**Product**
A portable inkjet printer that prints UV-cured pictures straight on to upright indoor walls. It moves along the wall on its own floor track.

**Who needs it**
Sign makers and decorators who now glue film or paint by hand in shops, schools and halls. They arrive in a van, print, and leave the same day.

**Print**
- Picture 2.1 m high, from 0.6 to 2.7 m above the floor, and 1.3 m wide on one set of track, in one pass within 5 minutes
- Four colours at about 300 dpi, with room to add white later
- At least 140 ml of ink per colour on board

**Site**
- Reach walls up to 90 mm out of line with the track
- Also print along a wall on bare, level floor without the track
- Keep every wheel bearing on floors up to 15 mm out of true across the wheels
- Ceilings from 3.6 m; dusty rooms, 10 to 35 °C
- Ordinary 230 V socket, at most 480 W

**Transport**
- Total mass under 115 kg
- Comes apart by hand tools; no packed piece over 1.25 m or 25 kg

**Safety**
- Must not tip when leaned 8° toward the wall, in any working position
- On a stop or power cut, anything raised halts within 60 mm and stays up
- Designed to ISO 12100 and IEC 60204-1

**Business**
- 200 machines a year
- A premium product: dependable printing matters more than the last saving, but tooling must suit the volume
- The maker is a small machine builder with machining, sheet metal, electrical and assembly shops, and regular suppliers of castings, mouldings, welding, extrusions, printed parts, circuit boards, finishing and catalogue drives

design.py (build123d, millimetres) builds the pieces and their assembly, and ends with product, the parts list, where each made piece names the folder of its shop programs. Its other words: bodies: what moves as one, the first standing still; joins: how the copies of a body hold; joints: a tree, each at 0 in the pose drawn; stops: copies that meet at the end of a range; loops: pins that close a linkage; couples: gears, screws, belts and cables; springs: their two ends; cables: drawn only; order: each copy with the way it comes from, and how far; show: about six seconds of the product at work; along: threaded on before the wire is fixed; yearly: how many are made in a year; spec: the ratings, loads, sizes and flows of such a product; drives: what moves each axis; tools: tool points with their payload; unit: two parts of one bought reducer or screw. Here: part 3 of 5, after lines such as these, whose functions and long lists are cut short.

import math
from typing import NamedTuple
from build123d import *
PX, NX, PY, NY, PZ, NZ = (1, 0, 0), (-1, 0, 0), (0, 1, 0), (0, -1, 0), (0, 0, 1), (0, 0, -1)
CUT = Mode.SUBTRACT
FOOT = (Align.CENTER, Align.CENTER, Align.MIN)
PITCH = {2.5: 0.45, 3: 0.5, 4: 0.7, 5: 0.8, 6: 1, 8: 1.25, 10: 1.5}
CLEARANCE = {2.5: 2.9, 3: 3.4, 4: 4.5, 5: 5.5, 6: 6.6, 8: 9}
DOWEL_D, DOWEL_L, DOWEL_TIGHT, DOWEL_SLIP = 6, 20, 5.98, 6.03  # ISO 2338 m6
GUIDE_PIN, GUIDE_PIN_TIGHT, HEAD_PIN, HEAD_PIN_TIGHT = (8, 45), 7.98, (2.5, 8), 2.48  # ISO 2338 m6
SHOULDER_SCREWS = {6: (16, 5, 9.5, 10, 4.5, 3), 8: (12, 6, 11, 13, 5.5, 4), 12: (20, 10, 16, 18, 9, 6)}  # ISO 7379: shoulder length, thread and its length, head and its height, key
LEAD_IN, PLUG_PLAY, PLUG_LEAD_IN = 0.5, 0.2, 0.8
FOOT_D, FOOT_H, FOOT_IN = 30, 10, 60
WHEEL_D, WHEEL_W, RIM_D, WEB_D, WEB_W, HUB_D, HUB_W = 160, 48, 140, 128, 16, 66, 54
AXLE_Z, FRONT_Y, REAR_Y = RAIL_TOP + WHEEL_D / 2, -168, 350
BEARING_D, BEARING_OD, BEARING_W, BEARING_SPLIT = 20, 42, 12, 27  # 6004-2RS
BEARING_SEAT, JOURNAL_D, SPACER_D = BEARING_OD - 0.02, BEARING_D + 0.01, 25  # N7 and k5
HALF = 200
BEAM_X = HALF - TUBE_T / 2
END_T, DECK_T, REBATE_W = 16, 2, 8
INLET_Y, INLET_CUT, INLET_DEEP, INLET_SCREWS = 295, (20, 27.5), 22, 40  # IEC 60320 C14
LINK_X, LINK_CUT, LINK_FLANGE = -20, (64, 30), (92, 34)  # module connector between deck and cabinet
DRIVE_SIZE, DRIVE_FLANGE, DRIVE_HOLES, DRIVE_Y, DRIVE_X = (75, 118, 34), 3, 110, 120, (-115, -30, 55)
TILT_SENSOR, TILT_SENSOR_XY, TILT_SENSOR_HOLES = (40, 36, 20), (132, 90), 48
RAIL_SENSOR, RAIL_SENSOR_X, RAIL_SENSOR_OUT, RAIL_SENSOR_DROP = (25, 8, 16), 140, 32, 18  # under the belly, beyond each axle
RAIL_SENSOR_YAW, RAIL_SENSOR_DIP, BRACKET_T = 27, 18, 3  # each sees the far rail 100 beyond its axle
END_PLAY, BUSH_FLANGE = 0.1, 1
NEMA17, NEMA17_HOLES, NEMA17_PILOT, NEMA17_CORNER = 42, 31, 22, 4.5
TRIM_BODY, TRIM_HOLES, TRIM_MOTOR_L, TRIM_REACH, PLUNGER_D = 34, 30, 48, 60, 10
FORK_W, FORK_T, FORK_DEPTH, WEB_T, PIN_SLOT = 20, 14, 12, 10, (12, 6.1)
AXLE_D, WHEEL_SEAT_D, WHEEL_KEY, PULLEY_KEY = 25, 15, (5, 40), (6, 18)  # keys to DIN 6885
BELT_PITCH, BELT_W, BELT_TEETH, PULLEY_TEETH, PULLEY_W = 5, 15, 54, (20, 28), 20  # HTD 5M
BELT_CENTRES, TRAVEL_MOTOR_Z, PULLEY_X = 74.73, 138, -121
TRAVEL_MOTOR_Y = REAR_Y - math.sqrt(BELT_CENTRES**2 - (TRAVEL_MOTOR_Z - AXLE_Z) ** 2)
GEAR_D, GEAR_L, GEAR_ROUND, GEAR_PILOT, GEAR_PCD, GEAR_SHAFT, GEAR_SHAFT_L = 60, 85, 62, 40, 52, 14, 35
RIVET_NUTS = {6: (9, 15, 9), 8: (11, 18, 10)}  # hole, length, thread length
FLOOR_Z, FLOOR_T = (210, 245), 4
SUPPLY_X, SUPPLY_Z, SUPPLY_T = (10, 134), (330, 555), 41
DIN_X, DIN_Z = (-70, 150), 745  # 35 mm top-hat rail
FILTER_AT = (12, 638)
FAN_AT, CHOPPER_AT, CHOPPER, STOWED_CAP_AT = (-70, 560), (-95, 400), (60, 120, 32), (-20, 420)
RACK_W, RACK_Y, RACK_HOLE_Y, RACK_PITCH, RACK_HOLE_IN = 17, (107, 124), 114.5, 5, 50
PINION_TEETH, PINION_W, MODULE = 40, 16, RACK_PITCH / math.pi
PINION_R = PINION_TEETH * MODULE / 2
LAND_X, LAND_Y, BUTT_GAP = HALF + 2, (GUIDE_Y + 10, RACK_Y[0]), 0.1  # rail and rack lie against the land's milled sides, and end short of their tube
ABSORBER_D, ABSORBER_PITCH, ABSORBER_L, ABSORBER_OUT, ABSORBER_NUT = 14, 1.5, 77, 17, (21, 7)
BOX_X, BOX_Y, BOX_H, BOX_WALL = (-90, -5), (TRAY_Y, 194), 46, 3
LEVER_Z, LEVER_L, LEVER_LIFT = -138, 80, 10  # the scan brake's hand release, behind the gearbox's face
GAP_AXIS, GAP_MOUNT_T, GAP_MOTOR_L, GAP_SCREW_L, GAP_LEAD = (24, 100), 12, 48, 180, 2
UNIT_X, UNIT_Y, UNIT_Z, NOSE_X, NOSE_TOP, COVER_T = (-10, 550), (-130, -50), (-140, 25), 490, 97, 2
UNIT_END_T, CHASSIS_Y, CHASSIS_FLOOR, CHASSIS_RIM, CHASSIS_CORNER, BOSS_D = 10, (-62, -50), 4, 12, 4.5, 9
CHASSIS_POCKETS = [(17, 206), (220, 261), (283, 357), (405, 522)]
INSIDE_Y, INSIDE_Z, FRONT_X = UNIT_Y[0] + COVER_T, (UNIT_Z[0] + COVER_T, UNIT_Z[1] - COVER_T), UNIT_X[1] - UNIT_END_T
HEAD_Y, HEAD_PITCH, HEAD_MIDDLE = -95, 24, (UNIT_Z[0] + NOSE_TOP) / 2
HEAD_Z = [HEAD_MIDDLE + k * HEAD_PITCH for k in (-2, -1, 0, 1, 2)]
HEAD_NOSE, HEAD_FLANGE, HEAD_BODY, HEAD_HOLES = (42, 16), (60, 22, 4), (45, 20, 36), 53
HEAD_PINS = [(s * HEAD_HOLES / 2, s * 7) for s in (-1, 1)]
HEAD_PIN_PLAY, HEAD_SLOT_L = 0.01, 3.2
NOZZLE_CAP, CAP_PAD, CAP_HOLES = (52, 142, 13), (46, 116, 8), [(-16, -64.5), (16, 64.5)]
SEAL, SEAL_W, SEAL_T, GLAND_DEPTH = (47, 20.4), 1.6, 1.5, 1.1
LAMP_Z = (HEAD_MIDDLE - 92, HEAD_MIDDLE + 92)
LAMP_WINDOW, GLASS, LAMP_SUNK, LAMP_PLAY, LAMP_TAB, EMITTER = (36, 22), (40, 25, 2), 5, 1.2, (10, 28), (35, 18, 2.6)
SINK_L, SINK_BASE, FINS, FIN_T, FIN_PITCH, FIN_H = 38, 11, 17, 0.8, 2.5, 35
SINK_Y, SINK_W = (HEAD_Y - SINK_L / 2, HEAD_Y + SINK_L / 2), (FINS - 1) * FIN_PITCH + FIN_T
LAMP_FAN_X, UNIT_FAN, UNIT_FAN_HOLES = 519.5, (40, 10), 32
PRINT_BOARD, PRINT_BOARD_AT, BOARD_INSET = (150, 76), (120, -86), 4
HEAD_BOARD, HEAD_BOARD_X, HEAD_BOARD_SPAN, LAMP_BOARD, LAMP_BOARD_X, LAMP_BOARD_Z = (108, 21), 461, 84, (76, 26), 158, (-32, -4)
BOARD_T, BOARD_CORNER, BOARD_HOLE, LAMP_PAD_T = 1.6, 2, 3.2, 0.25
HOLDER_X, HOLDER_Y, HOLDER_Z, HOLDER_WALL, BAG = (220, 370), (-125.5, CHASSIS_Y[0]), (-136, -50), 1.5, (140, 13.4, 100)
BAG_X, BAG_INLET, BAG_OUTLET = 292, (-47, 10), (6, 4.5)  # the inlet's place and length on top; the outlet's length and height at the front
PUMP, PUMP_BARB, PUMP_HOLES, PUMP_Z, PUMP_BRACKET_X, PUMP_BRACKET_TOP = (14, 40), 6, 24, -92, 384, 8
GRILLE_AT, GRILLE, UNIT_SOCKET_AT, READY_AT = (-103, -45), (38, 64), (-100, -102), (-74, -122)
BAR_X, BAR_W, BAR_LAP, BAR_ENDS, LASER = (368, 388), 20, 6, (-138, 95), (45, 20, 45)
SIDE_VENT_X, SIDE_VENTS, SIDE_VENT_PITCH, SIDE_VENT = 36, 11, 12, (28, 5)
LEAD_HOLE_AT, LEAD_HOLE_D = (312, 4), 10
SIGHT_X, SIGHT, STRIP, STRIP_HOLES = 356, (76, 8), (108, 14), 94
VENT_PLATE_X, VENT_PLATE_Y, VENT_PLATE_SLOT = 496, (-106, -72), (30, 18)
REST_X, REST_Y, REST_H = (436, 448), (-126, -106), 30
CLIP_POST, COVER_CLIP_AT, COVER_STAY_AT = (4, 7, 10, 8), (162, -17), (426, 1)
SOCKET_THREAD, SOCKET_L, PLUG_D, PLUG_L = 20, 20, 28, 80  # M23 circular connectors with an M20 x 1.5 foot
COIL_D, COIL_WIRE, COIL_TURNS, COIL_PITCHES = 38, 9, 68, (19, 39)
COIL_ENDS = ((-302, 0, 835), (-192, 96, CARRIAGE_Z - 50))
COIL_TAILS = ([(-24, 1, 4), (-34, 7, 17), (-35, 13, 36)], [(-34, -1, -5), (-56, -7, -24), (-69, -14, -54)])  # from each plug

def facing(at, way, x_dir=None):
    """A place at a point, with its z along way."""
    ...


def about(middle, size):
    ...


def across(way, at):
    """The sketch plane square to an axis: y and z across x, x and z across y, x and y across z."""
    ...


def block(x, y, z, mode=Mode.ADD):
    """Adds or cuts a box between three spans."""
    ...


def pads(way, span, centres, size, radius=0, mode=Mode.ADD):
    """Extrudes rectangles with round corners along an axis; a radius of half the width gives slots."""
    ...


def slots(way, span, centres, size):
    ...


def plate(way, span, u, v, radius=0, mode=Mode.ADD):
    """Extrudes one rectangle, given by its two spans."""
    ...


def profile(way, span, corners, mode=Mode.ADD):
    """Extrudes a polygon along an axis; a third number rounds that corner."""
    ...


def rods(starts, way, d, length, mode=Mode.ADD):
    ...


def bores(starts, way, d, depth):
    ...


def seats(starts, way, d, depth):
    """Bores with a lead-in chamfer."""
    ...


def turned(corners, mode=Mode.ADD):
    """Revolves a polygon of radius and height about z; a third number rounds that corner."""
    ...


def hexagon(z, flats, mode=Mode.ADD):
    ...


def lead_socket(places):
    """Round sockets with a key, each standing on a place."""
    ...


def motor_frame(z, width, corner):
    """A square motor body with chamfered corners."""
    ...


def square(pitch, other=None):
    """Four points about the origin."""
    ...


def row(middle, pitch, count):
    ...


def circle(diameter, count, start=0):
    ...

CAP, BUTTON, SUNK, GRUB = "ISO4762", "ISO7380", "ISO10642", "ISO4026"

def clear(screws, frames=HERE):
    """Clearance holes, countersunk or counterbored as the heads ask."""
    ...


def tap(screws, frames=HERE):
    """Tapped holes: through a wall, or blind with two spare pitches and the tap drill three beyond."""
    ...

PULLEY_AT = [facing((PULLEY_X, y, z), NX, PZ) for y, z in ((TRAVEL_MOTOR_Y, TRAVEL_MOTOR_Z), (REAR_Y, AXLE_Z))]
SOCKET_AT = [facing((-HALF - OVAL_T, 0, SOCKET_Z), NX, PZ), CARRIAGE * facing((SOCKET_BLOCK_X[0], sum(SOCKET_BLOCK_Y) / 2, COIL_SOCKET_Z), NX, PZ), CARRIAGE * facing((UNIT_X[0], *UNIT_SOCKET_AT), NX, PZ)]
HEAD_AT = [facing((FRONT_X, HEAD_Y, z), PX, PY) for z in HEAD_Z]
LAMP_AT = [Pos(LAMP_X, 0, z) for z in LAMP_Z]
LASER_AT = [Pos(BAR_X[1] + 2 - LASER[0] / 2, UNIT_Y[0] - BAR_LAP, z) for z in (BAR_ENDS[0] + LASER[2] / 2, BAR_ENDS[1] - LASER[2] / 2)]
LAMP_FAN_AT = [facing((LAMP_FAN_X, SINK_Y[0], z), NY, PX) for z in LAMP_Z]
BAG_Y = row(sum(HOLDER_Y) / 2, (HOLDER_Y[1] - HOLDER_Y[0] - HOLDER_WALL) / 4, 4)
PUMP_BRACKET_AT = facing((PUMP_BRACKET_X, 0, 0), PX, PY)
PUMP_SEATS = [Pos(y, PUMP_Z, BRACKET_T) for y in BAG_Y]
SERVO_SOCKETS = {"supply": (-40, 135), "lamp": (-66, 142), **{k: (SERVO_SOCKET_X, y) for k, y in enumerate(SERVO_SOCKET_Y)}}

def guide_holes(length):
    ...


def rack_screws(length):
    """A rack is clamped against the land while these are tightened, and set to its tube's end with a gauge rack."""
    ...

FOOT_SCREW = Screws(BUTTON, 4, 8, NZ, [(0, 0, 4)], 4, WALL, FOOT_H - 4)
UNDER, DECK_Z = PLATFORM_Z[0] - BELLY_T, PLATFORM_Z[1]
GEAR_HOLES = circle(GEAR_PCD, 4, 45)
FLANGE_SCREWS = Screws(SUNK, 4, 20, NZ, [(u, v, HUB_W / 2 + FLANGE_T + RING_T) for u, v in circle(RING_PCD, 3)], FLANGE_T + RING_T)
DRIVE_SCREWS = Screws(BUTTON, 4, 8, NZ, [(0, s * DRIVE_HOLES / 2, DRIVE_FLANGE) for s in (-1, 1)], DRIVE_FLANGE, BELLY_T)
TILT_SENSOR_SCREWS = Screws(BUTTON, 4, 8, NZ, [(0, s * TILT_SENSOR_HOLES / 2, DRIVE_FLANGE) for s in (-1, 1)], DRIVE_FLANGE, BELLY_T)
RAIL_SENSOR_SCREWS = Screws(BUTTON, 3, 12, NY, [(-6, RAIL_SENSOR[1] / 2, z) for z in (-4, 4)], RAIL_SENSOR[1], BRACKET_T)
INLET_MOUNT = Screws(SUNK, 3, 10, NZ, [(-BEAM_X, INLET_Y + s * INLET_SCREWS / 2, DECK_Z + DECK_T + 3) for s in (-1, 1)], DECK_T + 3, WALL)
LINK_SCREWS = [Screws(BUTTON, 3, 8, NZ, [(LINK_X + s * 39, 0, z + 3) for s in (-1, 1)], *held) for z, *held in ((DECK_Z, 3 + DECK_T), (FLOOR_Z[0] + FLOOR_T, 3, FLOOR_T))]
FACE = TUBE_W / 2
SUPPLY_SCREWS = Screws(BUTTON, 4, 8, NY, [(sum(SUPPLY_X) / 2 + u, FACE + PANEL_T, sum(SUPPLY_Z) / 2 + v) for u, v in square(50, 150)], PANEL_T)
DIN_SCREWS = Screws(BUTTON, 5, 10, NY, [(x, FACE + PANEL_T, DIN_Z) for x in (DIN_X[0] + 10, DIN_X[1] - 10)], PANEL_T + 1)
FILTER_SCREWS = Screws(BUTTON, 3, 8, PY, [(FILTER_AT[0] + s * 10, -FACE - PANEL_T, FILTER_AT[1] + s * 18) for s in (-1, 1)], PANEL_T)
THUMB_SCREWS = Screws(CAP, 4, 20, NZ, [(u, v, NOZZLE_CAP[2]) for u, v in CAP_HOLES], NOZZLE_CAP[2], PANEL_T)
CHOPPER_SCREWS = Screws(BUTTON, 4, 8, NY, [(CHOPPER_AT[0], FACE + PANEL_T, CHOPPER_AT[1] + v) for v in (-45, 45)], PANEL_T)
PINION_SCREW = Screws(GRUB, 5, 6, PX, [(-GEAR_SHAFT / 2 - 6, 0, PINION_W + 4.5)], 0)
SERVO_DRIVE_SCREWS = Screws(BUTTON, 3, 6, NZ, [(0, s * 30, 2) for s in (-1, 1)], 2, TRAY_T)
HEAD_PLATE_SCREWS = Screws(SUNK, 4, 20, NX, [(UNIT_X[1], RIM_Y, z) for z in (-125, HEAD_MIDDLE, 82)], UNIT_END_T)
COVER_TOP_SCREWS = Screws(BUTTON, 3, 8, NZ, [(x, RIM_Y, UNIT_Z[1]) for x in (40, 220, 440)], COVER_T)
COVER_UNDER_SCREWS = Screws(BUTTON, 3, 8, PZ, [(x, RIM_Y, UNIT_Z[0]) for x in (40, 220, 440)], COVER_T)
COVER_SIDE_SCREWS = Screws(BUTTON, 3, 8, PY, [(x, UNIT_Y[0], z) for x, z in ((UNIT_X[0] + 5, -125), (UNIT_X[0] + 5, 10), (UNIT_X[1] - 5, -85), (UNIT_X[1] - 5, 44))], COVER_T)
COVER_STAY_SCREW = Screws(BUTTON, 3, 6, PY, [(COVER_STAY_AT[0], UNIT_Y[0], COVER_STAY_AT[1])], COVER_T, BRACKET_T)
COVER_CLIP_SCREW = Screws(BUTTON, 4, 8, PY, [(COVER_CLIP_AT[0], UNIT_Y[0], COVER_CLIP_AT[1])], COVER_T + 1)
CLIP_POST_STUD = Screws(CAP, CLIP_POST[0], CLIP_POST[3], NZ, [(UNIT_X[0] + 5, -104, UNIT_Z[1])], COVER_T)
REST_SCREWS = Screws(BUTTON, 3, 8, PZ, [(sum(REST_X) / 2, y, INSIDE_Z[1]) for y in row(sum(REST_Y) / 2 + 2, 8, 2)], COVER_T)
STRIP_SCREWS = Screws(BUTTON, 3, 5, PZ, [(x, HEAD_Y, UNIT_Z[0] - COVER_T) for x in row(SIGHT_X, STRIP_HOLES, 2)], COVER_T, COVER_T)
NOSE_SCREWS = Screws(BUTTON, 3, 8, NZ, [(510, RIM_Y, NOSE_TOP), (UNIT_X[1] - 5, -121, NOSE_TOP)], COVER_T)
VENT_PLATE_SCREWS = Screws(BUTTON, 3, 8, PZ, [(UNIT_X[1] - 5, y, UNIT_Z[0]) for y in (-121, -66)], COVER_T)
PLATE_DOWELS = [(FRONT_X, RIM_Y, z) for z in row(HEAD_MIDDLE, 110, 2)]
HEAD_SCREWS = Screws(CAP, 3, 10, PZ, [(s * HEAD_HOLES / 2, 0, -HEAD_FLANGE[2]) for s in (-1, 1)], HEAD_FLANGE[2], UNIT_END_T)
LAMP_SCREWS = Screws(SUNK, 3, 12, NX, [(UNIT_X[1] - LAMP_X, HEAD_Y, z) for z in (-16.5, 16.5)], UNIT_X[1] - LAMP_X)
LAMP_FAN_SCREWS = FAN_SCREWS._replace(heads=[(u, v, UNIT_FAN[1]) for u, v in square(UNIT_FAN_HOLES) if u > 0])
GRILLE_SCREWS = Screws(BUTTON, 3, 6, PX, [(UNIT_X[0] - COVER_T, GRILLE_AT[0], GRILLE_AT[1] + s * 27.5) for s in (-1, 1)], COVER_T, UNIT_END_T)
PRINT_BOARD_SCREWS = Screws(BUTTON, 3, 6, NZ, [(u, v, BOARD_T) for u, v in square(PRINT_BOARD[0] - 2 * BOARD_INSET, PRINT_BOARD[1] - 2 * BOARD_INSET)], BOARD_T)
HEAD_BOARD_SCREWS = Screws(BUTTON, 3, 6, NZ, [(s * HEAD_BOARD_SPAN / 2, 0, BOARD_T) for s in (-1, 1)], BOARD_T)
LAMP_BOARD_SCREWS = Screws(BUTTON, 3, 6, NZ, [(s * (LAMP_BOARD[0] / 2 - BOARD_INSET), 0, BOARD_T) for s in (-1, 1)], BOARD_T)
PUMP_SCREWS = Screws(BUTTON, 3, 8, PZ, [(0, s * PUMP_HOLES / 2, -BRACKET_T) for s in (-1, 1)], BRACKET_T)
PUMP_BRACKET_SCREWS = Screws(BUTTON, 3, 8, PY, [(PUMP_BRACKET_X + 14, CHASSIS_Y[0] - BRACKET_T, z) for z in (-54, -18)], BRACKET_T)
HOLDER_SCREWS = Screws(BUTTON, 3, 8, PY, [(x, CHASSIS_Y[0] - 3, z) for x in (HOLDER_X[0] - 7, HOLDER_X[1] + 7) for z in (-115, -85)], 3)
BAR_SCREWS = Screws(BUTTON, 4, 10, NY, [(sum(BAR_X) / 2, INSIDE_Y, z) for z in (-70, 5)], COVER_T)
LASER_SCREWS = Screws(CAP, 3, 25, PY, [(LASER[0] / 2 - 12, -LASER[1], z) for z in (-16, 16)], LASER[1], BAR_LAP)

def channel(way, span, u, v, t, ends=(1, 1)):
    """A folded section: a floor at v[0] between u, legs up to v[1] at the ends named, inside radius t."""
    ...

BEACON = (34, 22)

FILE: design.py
def make_head_plate():
    """Five head windows between the two lamp windows. Two pins set each head; the lamps lie in pockets, close behind their glass."""
    x, z0, z1 = (FRONT_X, UNIT_X[1]), INSIDE_Z[0], NOSE_TOP - COVER_T
    with BuildPart() as part:
        block(x, (INSIDE_Y, UNIT_Y[1]), (z0, z1))
        pads(PX, x, [(HEAD_Y, z) for z in HEAD_Z], (HEAD_NOSE[0] + 0.2, HEAD_NOSE[1] + 0.2), 3.1, CUT)
        pads(PX, (x[0], x[0] + GLAND_DEPTH), [(HEAD_Y, z) for z in HEAD_Z], (SEAL[0] + 0.4, SEAL[1] + 0.4), 5.2, CUT)
        pads(PX, x, [(HEAD_Y, z) for z in LAMP_Z], LAMP_WINDOW, 3, CUT)
        pads(PX, (x[1] - GLASS[2], x[1]), [(HEAD_Y, z) for z in LAMP_Z], (GLASS[0] + 0.4, GLASS[1] + 0.4), 3.2, CUT)
        pads(PX, (x[0], x[0] + LAMP_SUNK), [(HEAD_Y, z) for z in LAMP_Z], (SINK_L + 2 * LAMP_PLAY, SINK_W + 2 * LAMP_PLAY), 3.1, CUT)
        pads(PX, (x[0], x[0] + LAMP_SUNK), [(HEAD_Y, z + s * LAMP_TAB[1] / 2) for s, z in zip((1, -1), LAMP_Z)], [size + 2 * LAMP_PLAY for size in LAMP_TAB], 3.1, CUT)
        seats([(at * Pos(u, v, 0)).position for at in HEAD_AT for u, v in HEAD_PINS], PX, HEAD_PIN_TIGHT, UNIT_END_T)
        seats(PLATE_DOWELS, PX, DOWEL_SLIP, UNIT_END_T)
        tap(THUMB_SCREWS._replace(through=UNIT_END_T), [HEAD_AT[2] * Pos(0, 0, UNIT_END_T)])
        tap(VENT_PLATE_SCREWS)
        clear(HEAD_PLATE_SCREWS)
        clear(LAMP_SCREWS, LAMP_AT)
        tap(HEAD_SCREWS, HEAD_AT)
        tap(COVER_SIDE_SCREWS)
        tap(NOSE_SCREWS)
    return part.part


def make_unit_cover():
    (x0, x1), (y0, y1), (z0, z1), t = UNIT_X, UNIT_Y, UNIT_Z, COVER_T
    side, under, relief = (y0, y0 + t), (z0, z0 + t), NOSE_X - 2.5
    lower = [(y0 + t, z0 + t, t), (y0 + t, z1 - 3 * t), (y0, z1 - 3 * t), (y0, z0, 2 * t), (y1, z0), (y1, z0 + t)]
    upper = [(y0, z1 - 3 * t), (y0 + t, z1 - 3 * t), (y0 + t, z1 - t, t), (y1, z1 - t), (y1, z1), (y0, z1, 2 * t)]
    with BuildPart() as cover:
        profile(PX, (x0, VENT_PLATE_X - 2.5), lower)
        profile(PX, (x0, relief), upper)
        profile(PY, side, [(NOSE_X, z0 + 3 * t), (VENT_PLATE_X, z0 + 3 * t), (VENT_PLATE_X, z0), (x1, z0), (x1, NOSE_TOP), (NOSE_X, NOSE_TOP, 2 * t)])
        slots(PY, side, [(SIDE_VENT_X, z) for z in row(sum(UNIT_Z) / 2, SIDE_VENT_PITCH, SIDE_VENTS)], SIDE_VENT)
        slots(PY, side, [(LAMP_FAN_X, z) for z in row(LAMP_Z[1] + 3, 10, 4)], (38, 5))
        bores([(LAMP_FAN_X, y0, LAMP_Z[0] + 2)], PY, 34, t)
        bores([(LEAD_HOLE_AT[0], y0, LEAD_HOLE_AT[1])], PY, LEAD_HOLE_D, t)
        slots(PZ, under, [(SIGHT_X, HEAD_Y)], SIGHT)
        for screws in (COVER_TOP_SCREWS, COVER_UNDER_SCREWS, COVER_SIDE_SCREWS, COVER_STAY_SCREW, COVER_CLIP_SCREW, CLIP_POST_STUD, REST_SCREWS, BAR_SCREWS):
            clear(screws)
        tap(STRIP_SCREWS)
    return cover.part


def make_service_strip():
    """Shuts the slot under the ink bags' outlets."""
    with BuildPart() as strip:
        pads(PZ, (UNIT_Z[0] - COVER_T, UNIT_Z[0]), [(SIGHT_X, HEAD_Y)], STRIP, STRIP[1])
        clear(STRIP_SCREWS)
    return strip.part


def make_vent_plate():
    """The floor under the lower lamp."""
    with BuildPart() as part:
        z = (UNIT_Z[0], INSIDE_Z[0])
        plate(PZ, z, (VENT_PLATE_X - 2, UNIT_X[1]), (INSIDE_Y + 0.2, UNIT_Y[1]), 1)
        pads(PZ, z, [(LAMP_FAN_X, y) for y in VENT_PLATE_Y], VENT_PLATE_SLOT, 4, CUT)
        clear(VENT_PLATE_SCREWS)
    return part.part


def make_rest_block():
    """Stands on the cover between the sensor bar and the nose."""
    with BuildPart() as rest:
        block(REST_X, REST_Y, (UNIT_Z[1], UNIT_Z[1] + REST_H))
        tap(REST_SCREWS)
    return rest.part


def make_nose_cap():
    with BuildPart() as cap:
        channel(PY, (INSIDE_Y + 0.2, UNIT_Y[1]), (NOSE_X, UNIT_X[1]), (NOSE_TOP, UNIT_Z[1] + 2), COVER_T, (1, 0))
        clear(NOSE_SCREWS)
    return cap.part


def make_grille():
    with BuildPart() as grille:
        x = (UNIT_X[0] - COVER_T, UNIT_X[0])
        pads(PX, x, [GRILLE_AT], GRILLE, 2)
        slots(PX, x, [(y, GRILLE_AT[1]) for y in row(GRILLE_AT[0], 8.5, 4)], (4, 46))
        clear(GRILLE_SCREWS)
    return grille.part


def make_sensor_bar():
    y = UNIT_Y[0]
    with BuildPart() as bar:
        block(BAR_X, (y - BAR_LAP, y), BAR_ENDS)
        block(BAR_X, (y - BAR_W, y), (BAR_ENDS[0] + LASER[2], BAR_ENDS[1] - LASER[2]))
        tap(BAR_SCREWS)
        tap(LASER_SCREWS, LASER_AT)
    return bar.part


def head_flange(pin_play):
    pads(PZ, (-HEAD_FLANGE[2], 0), [(0, 0)], HEAD_FLANGE[:2], 3)
    bores([(u, v, 0) for u, v in HEAD_PINS], NZ, HEAD_PIN[0] + pin_play, HEAD_FLANGE[2])
    clear(HEAD_SCREWS)


def make_head_seal():
    """Expanded PTFE, which keeps ink mist out of the unit; the head's flange squeezes it by a quarter and then seats on the plate."""
    with BuildPart() as seal:
        z = (GLAND_DEPTH - SEAL_T, GLAND_DEPTH)
        pads(PZ, z, [(0, 0)], SEAL, 5)
        pads(PZ, z, [(0, 0)], (SEAL[0] - 2 * SEAL_W, SEAL[1] - 2 * SEAL_W), 5 - SEAL_W, CUT)
    return seal.part


def make_head_blank():
    """Shuts the window of the optional white head."""
    with BuildPart() as blank:
        head_flange(0.4)
    return blank.part


def make_nozzle_cap():
    """Screwed over the nozzles, it keeps light and dust off them and catches purged ink; during a print it is stowed on the cabinet's back."""
    width, length, height = NOZZLE_CAP
    with BuildPart() as cap:
        pads(PZ, (0, height), [(0, 0)], (width, length), 4)
        pads(PZ, (0, height - BOX_WALL), [(0, 0)], (CAP_PAD[0] + 0.6, CAP_PAD[1] + 0.6), 2, CUT)
        clear(THUMB_SCREWS)
    return cap.part


def make_cap_pad():
    """Soaks up the purged ink, 2 clear of the nozzles."""
    floor = NOZZLE_CAP[2] - BOX_WALL
    with BuildPart() as pad:
        pads(PZ, (floor - CAP_PAD[2], floor), [(0, 0)], CAP_PAD[:2], 2)
    return pad.part


def make_lamp_sink():
    """Skived fins along y, behind the LED array's face at x = 0. With its fan it sheds 41 W at 26 K over the air."""
    with BuildPart() as sink:
        block((-SINK_BASE, 0), SINK_Y, about(0, SINK_W))
        pads(PY, SINK_Y, [(-SINK_BASE - FIN_H / 2, z) for z in row(0, FIN_PITCH, FINS)], (FIN_H, FIN_T))
        tap(LAMP_SCREWS)
        tap(LAMP_FAN_SCREWS, [LAMP_AT[0].inverse() * LAMP_FAN_AT[0]])
    return sink.part


def make_ink_holder():
    with BuildPart() as holder:
        plate(PZ, HOLDER_Z, HOLDER_X, HOLDER_Y, 3)
        plate(PY, (HOLDER_Y[1] - 3, HOLDER_Y[1]), (HOLDER_X[0] - 13, HOLDER_X[1] + 13), (-124, -76), 4)
        pads(PZ, (HOLDER_Z[0] + HOLDER_WALL, HOLDER_Z[1]), [(sum(HOLDER_X) / 2, y) for y in BAG_Y], (HOLDER_X[1] - HOLDER_X[0] - 2 * HOLDER_WALL, BAG[1] + 0.6), 2, CUT)
        pads(PY, HOLDER_Y, [(x, sum(HOLDER_Z) / 2) for x in row(sum(HOLDER_X) / 2, 47, 3)], (40, 68), 6, CUT)
        bores([(HOLDER_X[1], y, HOLDER_Z[0] + HOLDER_WALL + BAG_OUTLET[1]) for y in BAG_Y], NX, 7, HOLDER_WALL)
        clear(HOLDER_SCREWS)
    return holder.part


def make_pump_bracket():
    """Its x and y are the unit's y and z. One flange stands on the chassis, the other steadies the cover."""
    (low, high), top, flat = about(PUMP_Z, PUMP[1]), PUMP_BRACKET_TOP, (INSIDE_Y + 2 * BRACKET_T, CHASSIS_Y[0] - 2 * BRACKET_T)
    with BuildPart() as bracket:
        block(flat, (high, top), (0, BRACKET_T))
        plate(PZ, (0, BRACKET_T), (BAG_Y[0] - PUMP[0] / 2, BAG_Y[-1] + PUMP[0] / 2), (low, high), 2)
        channel(PY, (high + 10, top), (flat[0], CHASSIS_Y[0]), (0, CHASSIS_POCKETS[-1][0] - PUMP_BRACKET_X), BRACKET_T, (0, 1))
        channel(PY, (2 * COVER_STAY_AT[1] - top, top), (INSIDE_Y, flat[1]), (0, COVER_STAY_AT[0] + 6 - PUMP_BRACKET_X), BRACKET_T, (1, 0))
        clear(PUMP_SCREWS, PUMP_SEATS)
        clear(PUMP_BRACKET_SCREWS, [PUMP_BRACKET_AT.inverse()])
        tap(COVER_STAY_SCREW, [PUMP_BRACKET_AT.inverse()])
    return bracket.part


def bare_board(size, holes):
    pads(PZ, (0, BOARD_T), [(0, 0)], size, BOARD_CORNER)
    bores([(u, v, 0) for u, v in holes], PZ, BOARD_HOLE, BOARD_T)


PRINT_BOARD_HOLES = [h[:2] for h in PRINT_BOARD_SCREWS.heads]
HEAD_BOARD_HOLES = [h[:2] for h in HEAD_BOARD_SCREWS.heads]
LAMP_BOARD_HOLES = [h[:2] for h in LAMP_BOARD_SCREWS.heads]
PRINT_PLUGS = {"supply": (-64, 0), "ready": (-64, -22), "fan": (-64, 20), "computer": (-30, 31), "laser 1": (0, 31), "laser 2": (12, 31), "lamp 1": (27, 31), "lamp 2": (39, 31),
               "lamp fan 1": (20, -31), "lamp fan 2": (32, -31), **{f"head {k + 1}": (60, v) for k, v in enumerate(row(0, 11, 5))}}
HEAD_PLUGS = {"bus": (-51, 0), "pump": (-42, -7.5), "pulse": (18, 4.5), "damper": (18, -4), "head": (24.5, 0)}
LAMP_PLUGS = {"power": (-25, 6), "control": (-25, -8), "lamp": (25, 0)}


def make_print_board():
    with BuildPart() as board:
        bare_board(PRINT_BOARD, PRINT_BOARD_HOLES)
    return board.part


def make_head_board():
    with BuildPart() as board:
        bare_board(HEAD_BOARD, HEAD_BOARD_HOLES)
    return board.part


def make_lamp_board():
    with BuildPart() as board:
        bare_board(LAMP_BOARD, LAMP_BOARD_HOLES)
    return board.part


# ---------------------------------------------------------------- standard parts and bought units

HEADS = {CAP: {3: (5.5, 3, 2.5), 4: (7, 4, 3), 5: (8.5, 5, 4), 6: (10, 6, 5), 8: (13, 8, 6)},  # diameter, height, key
         BUTTON: {2.5: (4.7, 1.3, 1.5), 3: (5.7, 1.65, 2), 4: (7.6, 2.2, 2.5), 5: (9.5, 2.75, 3), 6: (10.5, 3.3, 4), 8: (14, 4.4, 5)}}
SMALL_KEYS = {SUNK: {3: 2, 4: 2.5, 5: 3, 6: 4, 8: 5}, GRUB: {4: 2, 5: 2.5}}


def make_screw(kind, d, length):
    r, tip = d / 2, 0.1 * d
    shank = [(0, -length), (r - tip, -length), (r, tip - length)]
    if kind in HEADS:
        across_head, top, key = HEADS[kind][d]
        edge = across_head / 2
        crown = [(edge, 0.9 * top), (edge - 0.1 * top, top)] if kind == CAP else [(edge, 0.15 * top), (0.8 * edge, 0.62 * top), (0.64 * key, top)]
        head = [(r, 0), (edge, 0), *crown]
    else:
        top, key = 0, SMALL_KEYS[kind][d]
        head = [(r, -0.62 * d), (1.12 * d, 0)] if kind == SUNK else [(r, 0)]
    with BuildPart() as screw:
        turned([*shank, *head, (0, top)])
        hexagon((top - 0.38 * d, top), key, CUT)
    return screw.part


def make_dowel(d, length):
    r, c = d / 2, d / 10
    with BuildPart() as dowel:
        turned([(0, 0), (r - c, 0), (r, c), (r, length - c), (r - c, length), (0, length)])
    return dowel.part


def make_ring(bore, outside, width):
    with BuildPart() as ring:
        turned([(bore / 2, 0), (outside / 2, 0), (outside / 2, width), (bore / 2, width)])
    return ring.part


def make_bush(bore, outside, length, flange):
    """The flange lies on z = 0, the sleeve below."""
    with BuildPart() as bush:
        turned([(bore / 2 + 0.02, BUSH_FLANGE - length), (outside / 2, BUSH_FLANGE - length), (outside / 2, 0), (flange / 2, 0), (flange / 2, BUSH_FLANGE), (bore / 2 + 0.02, BUSH_FLANGE)])
    return bush.part


def make_shoulder_screw(d):
    """The shoulder seats on z = 0."""
    length, thread_d, thread_l, head, height, key = SHOULDER_SCREWS[d]
    r, tip, top = d / 2 - 0.01, 0.08 * thread_d, length + height
    with BuildPart() as screw:
        turned([(0, -thread_l), (thread_d / 2 - tip, -thread_l), (thread_d / 2, tip - thread_l), (thread_d / 2, 0), (r, 0), (r, length), (head / 2, length), (head / 2, top - tip), (head / 2 - tip, top), (0, top)])
        hexagon((top - 0.8 * key, top), key, CUT)
    return screw.part


def make_thumb_screw():
    r = THUMB_SCREWS.d / 2
    with BuildPart() as screw:
        turned([(0, -THUMB_SCREWS.length), (r, -THUMB_SCREWS.length), (r, 0), (4, 0), (4, 6), (8, 6), (8, 9.5, 0.5), (0, 9.5)])
    return screw.part


def make_standoff(d, flats, length, stud):
    """Turned from hexagon bar, with an undercut behind its stud."""
    corner, bevel, neck, undercut, tip = 0.59 * flats, 0.08 * flats, d / 2 - 0.65 * PITCH[d], 1.5 * PITCH[d], 0.6 * PITCH[d]
    with BuildPart() as standoff:
        turned([(0, -stud), (d / 2 - tip, -stud), (d / 2, tip - stud), (d / 2, -undercut), (neck, -undercut), (neck, 0), (corner - bevel, 0), (corner, bevel), (corner, length - bevel), (corner - bevel, length), (0, length)])
        with BuildSketch(across(PZ, -stud)):
            RegularPolygon(flats / 2, 6, major_radius=False, rotation=30)
        extrude(amount=stud + length, mode=Mode.INTERSECT)
        bores([(0, 0, length)], NZ, d, 2 * d)
    return standoff.part


def make_key(width, length):
    with BuildPart() as key:
        pads(PX, (0, width), [(0, 0)], (width, length), width)
    return key.part


def make_foot():
    with BuildPart() as foot:
        turned([(0, 0), (FOOT_D / 2, 0), (FOOT_D / 2, FOOT_H, 1.5), (0, FOOT_H)])
        clear(FOOT_SCREW)
    return foot.part


def make_shock_absorber():
    """Run out, with its cap's face at z = 0."""
    r, end = ABSORBER_D / 2, -ABSORBER_OUT - ABSORBER_L
    with BuildPart() as absorber:
        turned([(0, end + 6), (r, end + 6), (r, -ABSORBER_OUT), (2, -ABSORBER_OUT), (2, -5), (6, -5), (6, 0, 1), (0, 0)])
        hexagon((end, end + 6), 10)
    return absorber.part


def make_flush_rivet_nut(d):
    hole, length, threaded = RIVET_NUTS[d]
    with BuildPart() as nut:
        turned([(d / 2, -length), (hole / 2, -length), (hole / 2, -LEAD_IN), (hole / 2 + LEAD_IN, 0), (d / 2 + 0.4, 0), (d / 2 + 0.4, threaded - length), (d / 2, threaded - length)])
    return nut.part


def wheel_centre():
    half = [(HUB_D / 2, HUB_W / 2), (HUB_D / 2 + 6, WEB_W / 2, 8), (WEB_D / 2 - 4, WEB_W / 2, 6), (WEB_D / 2, WHEEL_W / 2), (RIM_D / 2, WHEEL_W / 2)]
    turned([(0, HUB_W / 2), *half, *[(c[0], -c[1], *c[2:]) for c in half[::-1]], (0, -HUB_W / 2)])


def make_front_wheel():
    with BuildPart() as wheel:
        wheel_centre()
        bores([(0, 0, -HUB_W / 2)], PZ, BEARING_OD - 6, HUB_W)
        for s in (-1, 1):
            seats([(0, 0, s * HUB_W / 2)], (0, 0, -s), BEARING_SEAT, BEARING_W)
        tap(FLANGE_SCREWS)
    return wheel.part


def keyed_bore(d, z, width, height):
    bores([(0, 0, z[0])], PZ, d, z[1] - z[0])
    block((0, d / 2 + height), about(0, width), z, CUT)


def make_drive_wheel():
    with BuildPart() as wheel:
        wheel_centre()
        keyed_bore(WHEEL_SEAT_D, about(0, HUB_W), WHEEL_KEY[0], 2.3)
    return wheel.part


def make_tread():
    with BuildPart() as tread:
        turned([(RIM_D / 2, -WHEEL_W / 2), (WHEEL_D / 2, -WHEEL_W / 2, 5), (WHEEL_D / 2, WHEEL_W / 2, 5), (RIM_D / 2, WHEEL_W / 2)])
    return tread.part


TRIM_SOCKET, FORK_GAP = facing((-NEMA17 / 2 - TRIM_MOTOR_L, 0, NEMA17 / 2 + 0.5), NX), WEB_T + 0.6


def make_trim_motor():
    """A worm screw jack on its mounting face, with its stepper motor toward -x."""
    a, b, z = NEMA17 / 2, NEMA17 / 2 - NEMA17_CORNER, NEMA17 / 2 + 0.5
    with BuildPart() as motor:
        pads(PZ, (0, TRIM_BODY), [(0, 0)], (NEMA17, NEMA17))
        profile(PX, (-a - TRIM_MOTOR_L, -a), [(u, z + v) for u, v in ((a, -b), (a, b), (b, a), (-b, a), (-a, b), (-a, -b), (-b, -a), (b, -a))])
        bores([(0, 0, 2)], PZ, PLUNGER_D + 0.1, TRIM_BODY)
        bores([(u, v, 0) for u, v in square(TRIM_HOLES)], PZ, 4, 8)
        lead_socket([TRIM_SOCKET])
    return motor.part


def make_trim_plunger():
    with BuildPart() as plunger:
        root = TRIM_REACH - FORK_DEPTH
        rods([(0, 0, 12)], PZ, PLUNGER_D, root - 12)
        plate(PY, about(0, FORK_W), about(0, FORK_T), (root - 5, TRIM_REACH + 7), 3)
        block(about(0, FORK_T), about(0, FORK_GAP), (root, TRIM_REACH + 7), CUT)
        bores([(0, 0, TRIM_REACH)], PY, DOWEL_SLIP, FORK_W)
        bores([(0, 0, TRIM_REACH)], NY, SHOULDER_SCREWS[DOWEL_D][1], FORK_W)
    return plunger.part


def make_gear_case():
    with BuildPart() as case:
        rods([(0, 0, -GEAR_ROUND)], PZ, GEAR_D, GEAR_ROUND)
        motor_frame((-GEAR_L, -GEAR_ROUND), GEAR_D, 4)
        rods([(0, 0, 0)], PZ, GEAR_PILOT, 3)
        bores([(0, 0, -30)], PZ, GEAR_SHAFT + 0.1, 33)
        bores([(u, v, 0) for u, v in GEAR_HOLES], NZ, 5, 12)
    return case.part


def make_gear_shaft():
    with BuildPart() as shaft:
        rods([(0, 0, -29.9)], PZ, GEAR_SHAFT, GEAR_SHAFT_L + 29.9)
        pads(PX, (0, GEAR_SHAFT / 2 + 2), [(0, 24)], (5, 20), 5)
    return shaft.part


def make_motor(width, length, sockets, lever=False):
    """Front flange, stator, and the cap over encoder and brake."""
    with BuildPart() as motor:
        z = -GEAR_L
        motor_frame((z - 8, z), width, 4)
        motor_frame((z - length + 34, z - 8), width - 2, 8)
        motor_frame((z - length, z - length + 34), width, 6)
        lead_socket([facing((u, v, z - length), NZ) for u, v in sockets])
        if lever:
            for s in (-1, 1):
                bores([(s * width / 2, 0, LEVER_Z)], (-s, 0, 0), 5.1, 6)
    return motor.part


def make_brake_lever():
    """A yoke over the scan motor, with its handle lying along it. Lifted, it draws the brake's armature off; the brake's springs return it."""
    half, z = GEAR_D / 2 - 0.8, about(LEVER_Z, 12)
    with BuildPart() as lever:
        channel(PZ, z, about(0, 2 * half + 6), (half + 7, -6), 3)
        for s in (-1, 1):
            rods([(s * half, 0, LEVER_Z)], (-s, 0, 0), 5, 5)
        block(about(0, 12), (half + 7, half + 18), z)
        rods([(0, half + 12, LEVER_Z)], PZ, 8, LEVER_L)
    return lever.part


PULLEY_R = [n * BELT_PITCH / (2 * math.pi) for n in PULLEY_TEETH]
BELT_LAND, BELT_BACK, BELT_LEAN = 0.57, 1.2, math.asin((PULLEY_R[0] - PULLEY_R[1]) / BELT_CENTRES)
BELT_RUN = BELT_CENTRES * math.cos(BELT_LEAN)
BELT_SLOPE = math.atan2(REAR_Y - TRAVEL_MOTOR_Y, AXLE_Z - TRAVEL_MOTOR_Z)
BELT_AT = PULLEY_AT[0] * Pos(0, 0, PULLEY_W / 2) * Rot(0, 0, math.degrees(BELT_SLOPE))


def on_belt(s, out):
    """The point s along the pitch line, clockwise from the top of the small pulley, and so far outside it."""
    (r1, r2), a = PULLEY_R, BELT_LEAN
    wrap = r2 * (math.pi - 2 * a)
    if s < BELT_RUN:
        return (r1 + out) * math.sin(a) + s * math.cos(a), (r1 + out) * math.cos(a) - s * math.sin(a)
    if s < BELT_RUN + wrap:
        t = math.pi / 2 - a - (s - BELT_RUN) / r2
        return BELT_CENTRES + (r2 + out) * math.cos(t), (r2 + out) * math.sin(t)
    if s < 2 * BELT_RUN + wrap:
        x, y = on_belt(2 * BELT_RUN + wrap - s, out)
        return x, -y
    t = a - math.pi / 2 - (s - 2 * BELT_RUN - wrap) / r1
    return (r1 + out) * math.cos(t), (r1 + out) * math.sin(t)


def belt_band(out, mode):
    (x1, y1), (x2, y2) = on_belt(0, out), on_belt(BELT_RUN, out)
    with BuildSketch(across(PZ, -BELT_W / 2)) as band:
        with BuildLine():
            Line((x1, y1), (x2, y2))
            ThreePointArc((x2, y2), (BELT_CENTRES + PULLEY_R[1] + out, 0), (x2, -y2))
            Line((x2, -y2), (x1, -y1))
            ThreePointArc((x1, -y1), (-PULLEY_R[0] - out, 0), (x1, y1))
        make_face()
    extrude(band.sketch, BELT_W, dir=PZ, mode=mode)


def make_belt():
    with BuildPart() as belt:
        belt_band(BELT_BACK, Mode.ADD)
        belt_band(-BELT_LAND, CUT)
        rods([(*on_belt(k * BELT_PITCH, -BELT_LAND - 0.3), -BELT_W / 2) for k in range(BELT_TEETH)], PZ, 2.8, BELT_W)
    return belt.part


def make_pulley(k):
    tip, bore, key = PULLEY_R[k] - BELT_LAND, (GEAR_SHAFT, BEARING_D)[k], (5, PULLEY_KEY[0])[k]
    first = math.degrees(BELT_SLOPE + math.pi / 2 - BELT_LEAN + k * BELT_RUN / PULLEY_R[1])
    with BuildPart() as pulley:
        turned([(0, 0), (tip + 2.2, 0), (tip + 2.2, 2), (tip, 2), (tip, PULLEY_W - 2), (tip + 2.2, PULLEY_W - 2), (tip + 2.2, PULLEY_W), (0, PULLEY_W)])
        bores([(u, v, 2) for u, v in circle(2 * tip - 0.8, PULLEY_TEETH[k], first)], PZ, 3.2, PULLEY_W - 4)
        keyed_bore(bore, (0, PULLEY_W), key, 0.4 * key + 0.3)
        bores([(0, 0, PULLEY_W / 2)], NX, 4, tip + 1)
    return pulley.part


def make_drive():
    with BuildPart() as drive:
        width, length, height = DRIVE_SIZE
        pads(PZ, (0, DRIVE_FLANGE), [(0, 0)], (width, length), 2)
        block((14 - width / 2, width / 2), about(0, length - 18), (0, height))
        clear(DRIVE_SCREWS)
    return drive.part


DRIVE_TERMINAL_X, DRIVE_TERMINAL_TOP = 7 - DRIVE_SIZE[0] / 2, 22

def make_drive_terminals():
    """Four plugs of different lengths, so that each fits only its own header."""
    with BuildPart() as terminals:
        block(about(DRIVE_TERMINAL_X, 14), about(0, 92), (DRIVE_FLANGE, DRIVE_TERMINAL_TOP))
        bores([(DRIVE_TERMINAL_X, y, DRIVE_TERMINAL_TOP) for y in row(0, 5.08, 17)], NZ, 3.2, 2)
        pads(PZ, (DRIVE_TERMINAL_TOP - 12, DRIVE_TERMINAL_TOP), [(DRIVE_TERMINAL_X, 5.08 * k) for k in (-5.5, -3.5, 3.5)], (14, 0.8), 0, CUT)
    return terminals.part


def make_servo_drive():
    with BuildPart() as drive:
        pads(PZ, (0, 22), [(0, 0)], (62, 50), 2)
        pads(PZ, (0, 2), [(0, 0)], (14, 68), 3)
        lead_socket([Pos(x - sum(BOX_X) / 2, y - sum(BOX_Y) / 2, 22) for x, y in SERVO_SOCKETS.values()])
        clear(SERVO_DRIVE_SCREWS)
    return drive.part


TILT_SOCKET = facing((-TILT_SENSOR[0] / 2, 0, 12), NX)


def make_inclinometer():
    with BuildPart() as sensor:
        pads(PZ, (0, DRIVE_FLANGE), [(0, 0)], (TILT_SENSOR[0], TILT_SENSOR_HOLES + 12), 3)
        pads(PZ, (0, TILT_SENSOR[2]), [(0, 0)], TILT_SENSOR[:2], 3)
        lead_socket([TILT_SOCKET])
        clear(TILT_SENSOR_SCREWS)
    return sensor.part


def make_rail_sensor():
    length, width, height = RAIL_SENSOR
    with BuildPart() as sensor:
        pads(PY, about(0, width), [(0, 0)], (length, height), 1)
        pads(PX, (length / 2 - 0.5, length / 2), [(0, 0)], (width - 3, height - 4), 1, CUT)
        clear(RAIL_SENSOR_SCREWS)
    return sensor.part


def make_inlet():
    with BuildPart() as inlet:
        top = DECK_Z + DECK_T
        pads(PZ, (top, top + 3), [(-BEAM_X, INLET_Y)], (23, 49), 6)
        pads(PZ, (top - INLET_DEEP, top), [(-BEAM_X, INLET_Y)], (INLET_CUT[0] - 0.3, INLET_CUT[1] - 0.3), 3)
        pads(PZ, (top - 14, top + 3), [(-BEAM_X, INLET_Y)], (16, 24), 2, CUT)
        clear(INLET_MOUNT)
    return inlet.part


MAINS_PLUG_TOP = 246


def make_mains_plug():
    with BuildPart() as plug:
        top = DECK_Z + DECK_T + 3
        pads(PZ, (top - 16, top), [(-BEAM_X, INLET_Y)], (16.04, 24.04), 2)
        pads(PZ, (top, top + 38), [(-BEAM_X, INLET_Y)], (21, 31), 6)
        with Locations((-BEAM_X, INLET_Y, top + 38)):
            Cone(10, 5.5, MAINS_PLUG_TOP - top - 38, align=FOOT)
    return plug.part


def link_half(flange_z, body_z, screws):
    pads(PZ, (flange_z, flange_z + 3), [(LINK_X, 0)], LINK_FLANGE, 4)
    pads(PZ, body_z, [(LINK_X, 0)], (LINK_CUT[0] - 1, LINK_CUT[1] - 1), 2)
    clear(screws)


LINK_Z, LINK_LEAD_IN = (162, 200, 228), 1.5


def make_link_socket():
    with BuildPart() as socket:
        link_half(DECK_Z, LINK_Z[:2], LINK_SCREWS[0])
        pads(PZ, (LINK_Z[1] - 12, LINK_Z[1]), [(LINK_X, 0)], (57, 23), 2, CUT)
        chamfer(socket.faces().sort_by(Axis.Z)[-1].inner_wires()[0].edges(), LINK_LEAD_IN)
    return socket.part


def make_link_plug():
    with BuildPart() as plug:
        link_half(FLOOR_Z[0] + FLOOR_T, LINK_Z[1:], LINK_SCREWS[1])
        pads(PZ, (LINK_Z[1] - 11.5, LINK_Z[1]), [(LINK_X, 0)], (55.8, 21.8), 2)
        chamfer(plug.faces().sort_by(Axis.Z)[0].edges(), LINK_LEAD_IN)
    return plug.part


def make_supply():
    with BuildPart() as supply:
        y = (FACE - SUPPLY_T, FACE)
        block(SUPPLY_X, y, SUPPLY_Z)
        block((SUPPLY_X[0] + 2, SUPPLY_X[1] - 2), (y[0], y[0] + 18), (SUPPLY_Z[1] - 18, SUPPLY_Z[1]), CUT)  # terminal row
        slots(PY, (y[0], y[0] + 1), [(x, z) for x in row(sum(SUPPLY_X) / 2, 12, 8) for z in (380, 480)], (4, 60))
        bores([(x, FACE, z) for x, _, z in SUPPLY_SCREWS.heads], NY, 4, 7)
    return supply.part


def make_din_rail():
    half = [(FACE, 13.5), (FACE - 6.5, 13.5), (FACE - 6.5, 17.5), (FACE - 7.5, 17.5), (FACE - 7.5, 12.5), (FACE - 1, 12.5)]
    with BuildPart() as rail:
        profile(PX, DIN_X, [(y, DIN_Z + z) for y, z in half] + [(y, DIN_Z - z) for y, z in half[::-1]])
        clear(DIN_SCREWS)
    return rail.part


def make_din_device(width, height, depth):
    """A rail-mounted device: its back lies on the rail at y = 0, and two claws hook behind the rail's lips."""
    half = [(-depth, 22), (18 - depth, 22), (18 - depth, height / 2), (0, height / 2), (0, 20), (3.5, 20), (3.5, 17.6), (1, 16.9), (1, 17.5), (0, 17.5)]
    with BuildPart() as device:
        profile(PX, about(0, width), half + [(y, -z) for y, z in half[::-1]])
    return device.part


def make_filter():
    with BuildPart() as line_filter:
        pads(PY, (-FACE, 28 - FACE), [FILTER_AT], (44, 60), 4)
        bores([(x, -FACE, z) for x, _, z in FILTER_SCREWS.heads], PY, 3, 7)
    return line_filter.part


def make_brake_chopper():
    with BuildPart() as chopper:
        y = (FACE - CHOPPER[2], FACE)
        pads(PY, y, [CHOPPER_AT], CHOPPER[:2], 2)
        pads(PY, (y[0], y[0] + 10), [(x, CHOPPER_AT[1]) for x in row(CHOPPER_AT[0], 8, 6)], (5, CHOPPER[1]), 0, CUT)
        bores([(x, FACE, z) for x, _, z in CHOPPER_SCREWS.heads], NY, 4, 7)
    return chopper.part


def make_fan(size, depth, pitch, hole):
    """Frame, struts, hub and blades, as one."""
    with BuildPart() as fan:
        pads(PZ, (0, depth), [(0, 0)], (size, size), 3)
        bores([(0, 0, 0)], PZ, size - 3, depth)
        rods([(0, 0, 0)], PZ, size / 2, depth - 1)
        pads(PZ, (0, 1.5), [(0, 0)], (size - 1, 2.5))
        pads(PZ, (0, 1.5), [(0, 0)], (2.5, size - 1))
        with Locations(*[Rot(0, 0, k * 360 / 7) * Pos(size / 3, 0, depth / 2 + 0.5) * Rot(55, 0, 0) for k in range(7)]):
            Box(size / 4.6, depth * 0.6, 0.8)
        bores([(u, v, 0) for u, v in square(pitch)], PZ, hole, depth)
    return fan.part


def make_panel_switch(thread, collar, height, depth, stem=0):
    """The collar stands on the panel at z = 0; the threaded barrel and the contacts lie behind."""
    with BuildPart() as switch:
        turned([(0, -depth), (thread / 2 - 1.5, -depth), (thread / 2 - 1.5, -14), (thread / 2, -14), (thread / 2, 0), (collar / 2, 0), (collar / 2, height - 1), (collar / 2 - 1, height), (0, height)])
        if stem:
            bores([(0, 0, height)], NZ, stem, height)
    return switch.part


def make_knob(d, z, stem):
    with BuildPart() as knob:
        turned([(0, z[0]), (d / 2, z[0]), (d / 2, z[1], (z[1] - z[0]) / 3), (0, z[1])])
        rods([(0, 0, 0)], PZ, stem, z[0])
    return knob.part


def make_nut(d, flats, height):
    with BuildPart() as nut:
        hexagon((0, height), flats)
        bores([(0, 0, 0)], PZ, d, height)
    return nut.part


def make_ring_terminal():
    with BuildPart() as terminal:
        pads(PZ, (0, 1), [(5, 0)], (20, 10), 10)
        rods([(10, 0, 2.5)], PX, 5, 11)
        bores([(0, 0, 0)], PZ, 5.3, 1)
    return terminal.part


def make_socket():
    with BuildPart() as socket:
        turned([(0, -8), (SOCKET_THREAD / 2, -8), (SOCKET_THREAD / 2, 0), (11.5, 0), (11.5, SOCKET_L), (8.5, SOCKET_L), (8.5, 8), (0, 8)])
        hexagon((0, 5), 24)
    return socket.part


PLUG_END, GLAND_L = 8 + PLUG_L, 10


def make_plug():
    r = PLUG_D / 2
    with BuildPart() as plug:
        turned([(0, 9), (8.3, 9), (8.3, SOCKET_L), (11.5, SOCKET_L), (11.5, 8), (r, 8), (r, 34), (r - 2, 35), (r - 2, 62), (r - 1, 63), (r - 1, 74), (9, 76), (7, PLUG_END), (COIL_WIRE / 2, PLUG_END), (COIL_WIRE / 2, PLUG_END - GLAND_L), (0, PLUG_END - GLAND_L)])
        profile(PY, about(0, 8), [(r - 1, 12), (r + 3, 12), (r + 9, 26), (r + 7, 28), (r - 1, 22)])  # the locking ring's thumb tab
    return plug.part


COIL_L = math.dist(*COIL_ENDS)
COIL_AT = facing(COIL_ENDS[0], Vector(COIL_ENDS[1]) - Vector(COIL_ENDS[0]), Vector(NX) - Vector(NX).project_to_line(Vector(COIL_ENDS[1]) - Vector(COIL_ENDS[0])))
COIL_ROOTS = [(at * Pos(0, 0, PLUG_END - GLAND_L)).position for at in SOCKET_AT[:2]]


def make_coil():
    """Along its own z, with a tail to each plug. Its weight opens the turns toward the top."""
    r, (low, high), steps = (COIL_D - COIL_WIRE) / 2, COIL_PITCHES, 8 * COIL_TURNS
    turns = [k / steps for k in range(steps + 1)]
    points = [(r * math.cos(2 * math.pi * COIL_TURNS * t), r * math.sin(2 * math.pi * COIL_TURNS * t), COIL_L * t * (2 * low + (high - low) * t) / (low + high)) for t in turns]
    lower, upper = [[(COIL_AT.inverse() * Pos(root + step)).position for step in ((0, 0, 0), (-GLAND_L, 0, 0), *tail)] for root, tail in zip(COIL_ROOTS, COIL_TAILS)]
    outward = (lower[1] - lower[0]).normalized()
    with BuildPart() as coil:
        with BuildLine() as path:
            Spline(*lower[1:], *points, *upper[:0:-1], tangents=(outward, -outward), tangent_scalars=(1, 1))
        turn_by_turn = Wire([Edge.make_line(*lower[:2]), *[path.edge().trim(k / COIL_TURNS, (k + 1) / COIL_TURNS) for k in range(COIL_TURNS)], Edge.make_line(upper[1], upper[0])])
        with BuildSketch(Plane(turn_by_turn @ 0, z_dir=turn_by_turn % 0)):
            Circle(COIL_WIRE / 2)
        sweep(path=turn_by_turn, clean=False)
    return coil.part


def guide_section(guide, play):
    """The rail's outline: height along x, width along y."""
    w, waist, h = guide.width / 2 + play, guide.waist / 2 + play, guide.height
    half = [(0, w), (0.3 * h, w), (0.42 * h, waist), (0.6 * h, waist), (0.75 * h, w), (h - 1.5, w), (h + play, w - 1.5)]
    return half + [(x, -y) for x, y in half[::-1]]


def make_guide_rail(guide, length):
    with BuildPart() as rail:
        profile(PZ, (BUTT_GAP, length - BUTT_GAP), guide_section(guide, 0))
        chamfer([edge for end in rail.faces().filter_by(Axis.Z) for edge in end.edges()], 0.3)
        holes = [(guide.height, 0, z) for z in guide_holes(length)]
        bores(holes, NX, CLEARANCE[guide.screw], guide.height)
        bores(holes, NX, 1.9 * guide.screw, guide.sink)
    return rail.part


def make_guide_block(guide):
    with BuildPart() as part:
        block((guide.gap, guide.top), about(0, guide.block_w), about(0, 0.65 * guide.block_l))
        block((guide.gap, guide.top - 0.5), about(0, guide.block_w - 1), about(0, guide.block_l))
        profile(PZ, about(0, guide.block_l), guide_section(guide, 0.04), CUT)
        bores([(guide.top, u, v) for u, v in square(*guide.holes)], NX, guide.screw, guide.screw + 1.5)
    return part.part


PRESSURE, BACKLASH = math.radians(20), 0.1


def make_rack(length):
    pitch_y, tan = RACK_Y[1] - MODULE, math.tan(PRESSURE)
    flank = [(RACK_PITCH / 4 - BACKLASH / 2 - h * tan, pitch_y + h) for h in (-1.25 * MODULE, MODULE)]
    tooth = [(-z, y) for z, y in flank] + flank[::-1]
    teeth = [(y, (k + 0.5) * RACK_PITCH + z) for k in range(length // RACK_PITCH) for z, y in tooth]
    with BuildPart() as rack:
        profile(PX, (HALF, HALF + RACK_W), [(RACK_Y[0], BUTT_GAP), (flank[0][1], BUTT_GAP), *teeth, (flank[0][1], length - BUTT_GAP), (RACK_Y[0], length - BUTT_GAP)])
        clear(rack_screws(length))
    return rack.part


def make_pinion():
    base = PINION_R * math.cos(PRESSURE)
    involute = lambda r: math.tan(math.acos(min(base / r, 1))) - math.acos(min(base / r, 1))
    flank = [(r, (RACK_PITCH / 4 - BACKLASH / 2) / PINION_R + involute(PINION_R) - involute(r)) for r in (PINION_R + h * MODULE for h in (-1.25, -0.6, 0, 0.5, 1))]
    tooth = [(r, -a) for r, a in flank] + flank[::-1]
    with BuildPart() as pinion:
        profile(PZ, (0, PINION_W), [(r * math.cos(a + k * 2 * math.pi / PINION_TEETH), r * math.sin(a + k * 2 * math.pi / PINION_TEETH)) for k in range(PINION_TEETH) for r, a in tooth])
        rods([(0, 0, 0)], PZ, 28, PINION_W + 9)
        keyed_bore(GEAR_SHAFT, (0, PINION_W + 9), 5, 2.3)
        bores([(0, 0, PINION_SCREW.heads[0][2])], NX, 5, 15)
    return pinion.part


GAP_SOCKET = facing((NEMA17 / 2, 0, -20), PX)


def make_gap_motor():
    with BuildPart() as motor:
        motor_frame((-GAP_MOTOR_L, 0), NEMA17, NEMA17_CORNER)
        rods([(0, 0, 0)], PZ, NEMA17_PILOT, 2)
        bores([(0, 0, -30)], PZ, 8.1, 32)
        bores([(u, v, 0) for u, v in square(NEMA17_HOLES)], NZ, 3, 5)
        lead_socket([GAP_SOCKET])
    return motor.part


def make_lead_screw():
    with BuildPart() as screw:
        turned([(0, -29.9), (4, -29.9), (4, GAP_SCREW_L - 0.8), (3.2, GAP_SCREW_L), (0, GAP_SCREW_L)])
    return screw.part


def make_lead_nut():
    with BuildPart() as nut:
        turned([(4.05, -10), (5.1, -10), (5.1, 0), (11, 0), (11, 3.5), (5.1, 3.5), (5.1, 5), (4.05, 5)])
        bores([(u, v, 0) for u, v in circle(16, 4)], PZ, 3.5, 3.5)
    return nut.part


SENSOR_L = 60


def make_sensor():
    with BuildPart() as sensor:
        turned([(0, 0), (4, 0), (4, SENSOR_L - 6), (3, SENSOR_L - 5), (3, SENSOR_L), (0, SENSOR_L)])
    return sensor.part


CLIP_EYE, CLIP_T = (16, 0, 5.2), 1


def make_clip():
    with BuildPart() as clip:
        block((-5, CLIP_EYE[0]), (-5, 5), (0, CLIP_T))
        rods([(CLIP_EYE[0], -5, CLIP_EYE[2])], PY, 10, 10)
        bores([(CLIP_EYE[0], -5, CLIP_EYE[2])], PY, 8, 10)
        bores([(0, 0, 0)], PZ, 4.3, CLIP_T)
    return clip.part


def make_beacon():
    with BuildPart() as beacon:
        pads(PZ, (0, 2), [(0, 0)], BEACON, 2)
        pads(PZ, (-6, 0), [(0, 0)], (BEACON[0] - 4, BEACON[1] - 4))
    return beacon.part


HEAD_BACK, SPIGOT_X = -HEAD_FLANGE[2] - HEAD_BODY[2], -10


def make_print_head():
    """Its round datum hole places it on one pin; a slot that points at that hole takes the other, and sets only its angle."""
    u, v = HEAD_PINS[1]
    with BuildPart() as head:
        head_flange(HEAD_PIN_PLAY)
        with BuildSketch():
            with Locations((u, v)):
                SlotOverall(HEAD_SLOT_L, HEAD_PIN[0] + HEAD_PIN_PLAY, rotation=math.degrees(math.atan2(v, u)))
        extrude(amount=-HEAD_FLANGE[2], mode=CUT)
        pads(PZ, (0, UNIT_END_T), [(0, 0)], HEAD_NOSE, 3)
        pads(PZ, (HEAD_BACK, 0), [(0, 0)], HEAD_BODY[:2], 1)
        rods([(SPIGOT_X, 0, HEAD_BACK)], NZ, 4, 8)
    return head.part


DAMPER_L = 30


def make_damper():
    with BuildPart() as damper:
        pads(PZ, (HEAD_BACK - DAMPER_L, HEAD_BACK), [(SPIGOT_X, 0)], (26, 11), 2)
        bores([(SPIGOT_X, 0, HEAD_BACK)], NZ, 3.96, 9)
    return damper.part


def make_ink_pump():
    """It lies on z = 0, and pumps toward +y."""
    width, length = PUMP
    with BuildPart() as pump:
        pads(PY, about(0, length), [(0, width / 2)], (width, width), 2)
        rods([(0, -length / 2 - PUMP_BARB, width / 2)], PY, 4, length + 2 * PUMP_BARB)
        bores([(u, v, 0) for u, v, _ in PUMP_SCREWS.heads], PZ, PUMP_SCREWS.d, 6)
    return pump.part


def lamp_base(thickness):
    pads(PZ, (0, thickness), [(0, 0)], (SINK_L, SINK_W), BOARD_CORNER)
    bores([(0, z, 0) for _, _, z in LAMP_SCREWS.heads], PZ, BOARD_HOLE, thickness)


def make_lamp_pad():
    with BuildPart() as pad:
        lamp_base(LAMP_PAD_T)
    return pad.part


def make_led_array():
    """A copper-core board with its field of lensed LEDs, longer than the 32.5 swath; the leads leave the back of its tab.
    About 3 W/cm2 reach the wall, and a dose of 0.2 J/cm2."""
    with BuildPart() as array:
        plate(PZ, (0, BOARD_T), about(0, LAMP_TAB[0]), (0, LAMP_TAB[1]), BOARD_CORNER)
        lamp_base(BOARD_T)
        pads(PZ, (BOARD_T, BOARD_T + EMITTER[2]), [(0, 0)], EMITTER[:2], 2)
    return array.part


def make_ink_bag():
    """It is filled from the top and drawn from the bottom, away from any air."""
    with BuildPart() as bag:
        pads(PZ, (0, BAG[2]), [(0, 0)], BAG[:2], 5)
        rods([(BAG_INLET[0], 0, BAG[2])], PZ, 7, BAG_INLET[1])
        rods([(0, 0, BAG_OUTLET[1])], PX, 4, BAG[0] / 2 + BAG_OUTLET[0])
    return bag.part
